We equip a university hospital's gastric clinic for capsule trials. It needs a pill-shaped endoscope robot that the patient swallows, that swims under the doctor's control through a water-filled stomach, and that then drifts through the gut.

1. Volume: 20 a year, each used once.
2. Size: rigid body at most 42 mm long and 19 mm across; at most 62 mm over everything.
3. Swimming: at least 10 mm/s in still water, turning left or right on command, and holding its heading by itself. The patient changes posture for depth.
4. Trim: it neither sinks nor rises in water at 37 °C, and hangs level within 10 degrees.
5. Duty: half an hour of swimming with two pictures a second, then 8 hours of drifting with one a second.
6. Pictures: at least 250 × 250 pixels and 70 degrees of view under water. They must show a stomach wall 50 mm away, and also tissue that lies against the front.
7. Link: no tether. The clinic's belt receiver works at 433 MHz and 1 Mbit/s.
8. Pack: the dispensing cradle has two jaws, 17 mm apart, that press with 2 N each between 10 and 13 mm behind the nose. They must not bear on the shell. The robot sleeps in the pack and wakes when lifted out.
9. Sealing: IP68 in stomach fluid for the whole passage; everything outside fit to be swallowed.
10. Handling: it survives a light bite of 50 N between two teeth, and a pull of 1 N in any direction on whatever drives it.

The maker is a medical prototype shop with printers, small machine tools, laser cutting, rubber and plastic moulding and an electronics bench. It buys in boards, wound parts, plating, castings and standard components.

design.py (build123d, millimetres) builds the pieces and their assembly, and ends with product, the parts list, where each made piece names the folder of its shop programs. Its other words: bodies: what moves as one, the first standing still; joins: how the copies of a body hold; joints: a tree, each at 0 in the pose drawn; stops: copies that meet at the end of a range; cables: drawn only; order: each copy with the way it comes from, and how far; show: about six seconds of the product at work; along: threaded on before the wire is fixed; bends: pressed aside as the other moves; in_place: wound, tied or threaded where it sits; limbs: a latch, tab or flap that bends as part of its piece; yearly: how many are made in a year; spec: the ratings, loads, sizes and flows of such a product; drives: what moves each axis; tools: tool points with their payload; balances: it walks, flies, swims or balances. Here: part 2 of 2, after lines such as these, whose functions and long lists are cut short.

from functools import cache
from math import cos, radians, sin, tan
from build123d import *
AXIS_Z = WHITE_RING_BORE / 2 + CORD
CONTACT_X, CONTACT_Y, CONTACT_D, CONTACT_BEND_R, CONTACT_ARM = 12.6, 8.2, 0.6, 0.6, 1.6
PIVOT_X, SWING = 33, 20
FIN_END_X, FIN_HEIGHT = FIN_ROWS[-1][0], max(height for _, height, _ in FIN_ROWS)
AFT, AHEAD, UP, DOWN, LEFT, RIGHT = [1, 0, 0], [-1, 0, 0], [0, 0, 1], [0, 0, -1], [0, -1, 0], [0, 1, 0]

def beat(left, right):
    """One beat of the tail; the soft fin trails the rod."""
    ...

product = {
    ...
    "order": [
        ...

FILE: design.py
        {"group": "radio", "steps": [
            {"put": ["Radio board-1"]},
            {"put": ["Strip socket-1"], "from": AHEAD, "travel": 4},
            {"put": ["Reed switch-1", "Gyro-1", "Contact spring-1"], "from": AFT, "travel": 4},
            {"put": ["Antenna-1"], "from": AHEAD, "travel": 5}]},
        {"group": "stack", "steps": [
            {"put": ["Cell cage-1"]},
            # The first cell stops on the cage's toes, and is bonded round its front rim only. That glue cures before the second cell goes in
            {"put": ["Cell sleeve-1"], "from": AFT, "travel": 8},
            {"put": ["Cell-1"], "from": AFT, "travel": 8},
            {"put": ["Cell-2"], "from": AFT, "travel": 5},
            # The two boards hang together by the cell strip, which is laid in from below; they close on the cage one after the other
            {"put": ["@driver"], "from": AFT, "travel": 2.5},
            {"put": ["@radio"], "from": AHEAD, "travel": 2.5}]},
        {"group": "camera", "steps": [
            {"put": ["Camera board-1"]},
            {"put": ["Image sensor-1"], "from": AHEAD, "travel": 3},
            {"put": ["Lens holder-1"], "from": AHEAD, "travel": 3},
            {"put": ["Lens-1"], "from": AHEAD, "travel": 3}]},
        {"group": "front glass", "steps": [{"put": ["Window-1"]}, {"put": ["Light guide-1"], "from": AFT, "travel": 3}]},
        {"group": "head", "steps": [
            {"put": ["Nose-1"]},
            {"put": ["@camera"], "from": AFT, "travel": 13},
            {"put": ["@front glass"], "from": AHEAD, "travel": 5},
            {"put": ["Nose magnet-1"], "path": [[0, 0, 1], [6, 0, 0]]},
            {"put": ["White ring-1"], "from": AFT, "travel": 5}]},
        {"put": ["Barrel-1"]},
        {"put": ["Side contact-1"], "from": RIGHT, "travel": 4},
        {"put": ["Side contact-2"], "from": LEFT, "travel": 4},
        {"put": ["@tail unit"], "from": AFT, "travel": 15},
        {"put": ["@stack"], "from": AHEAD, "travel": 15},
        # The plug is on the head's camera strip; that rail is dead until the controller is told to start
        {"put": ["Strip plug-1"], "from": AHEAD, "travel": 4},
        {"put": ["@head"], "from": AHEAD, "travel": 6},
        # The hull is now sealed, and is floated and trimmed
        {"put": ["Keel-1", "Keel-2"], "from": DOWN, "travel": 4},
    ],
    "show": [{"light": True, "seconds": 0.4}, {"move": {"tail": -SWING}, "seconds": 0.3},
             *4 * beat(-SWING, SWING), *3 * beat(0, SWING), {"move": {"tail": 0}, "seconds": 0.2}],
    "spec": {"size": [FIN_END_X, 2 * CONTACT_Y + CONTACT_D, 2 * AXIS_Z], "grams": 5.5, "volts": 3.1, "watts": 0.01, "run_hours": 8, "ip": 68},
}
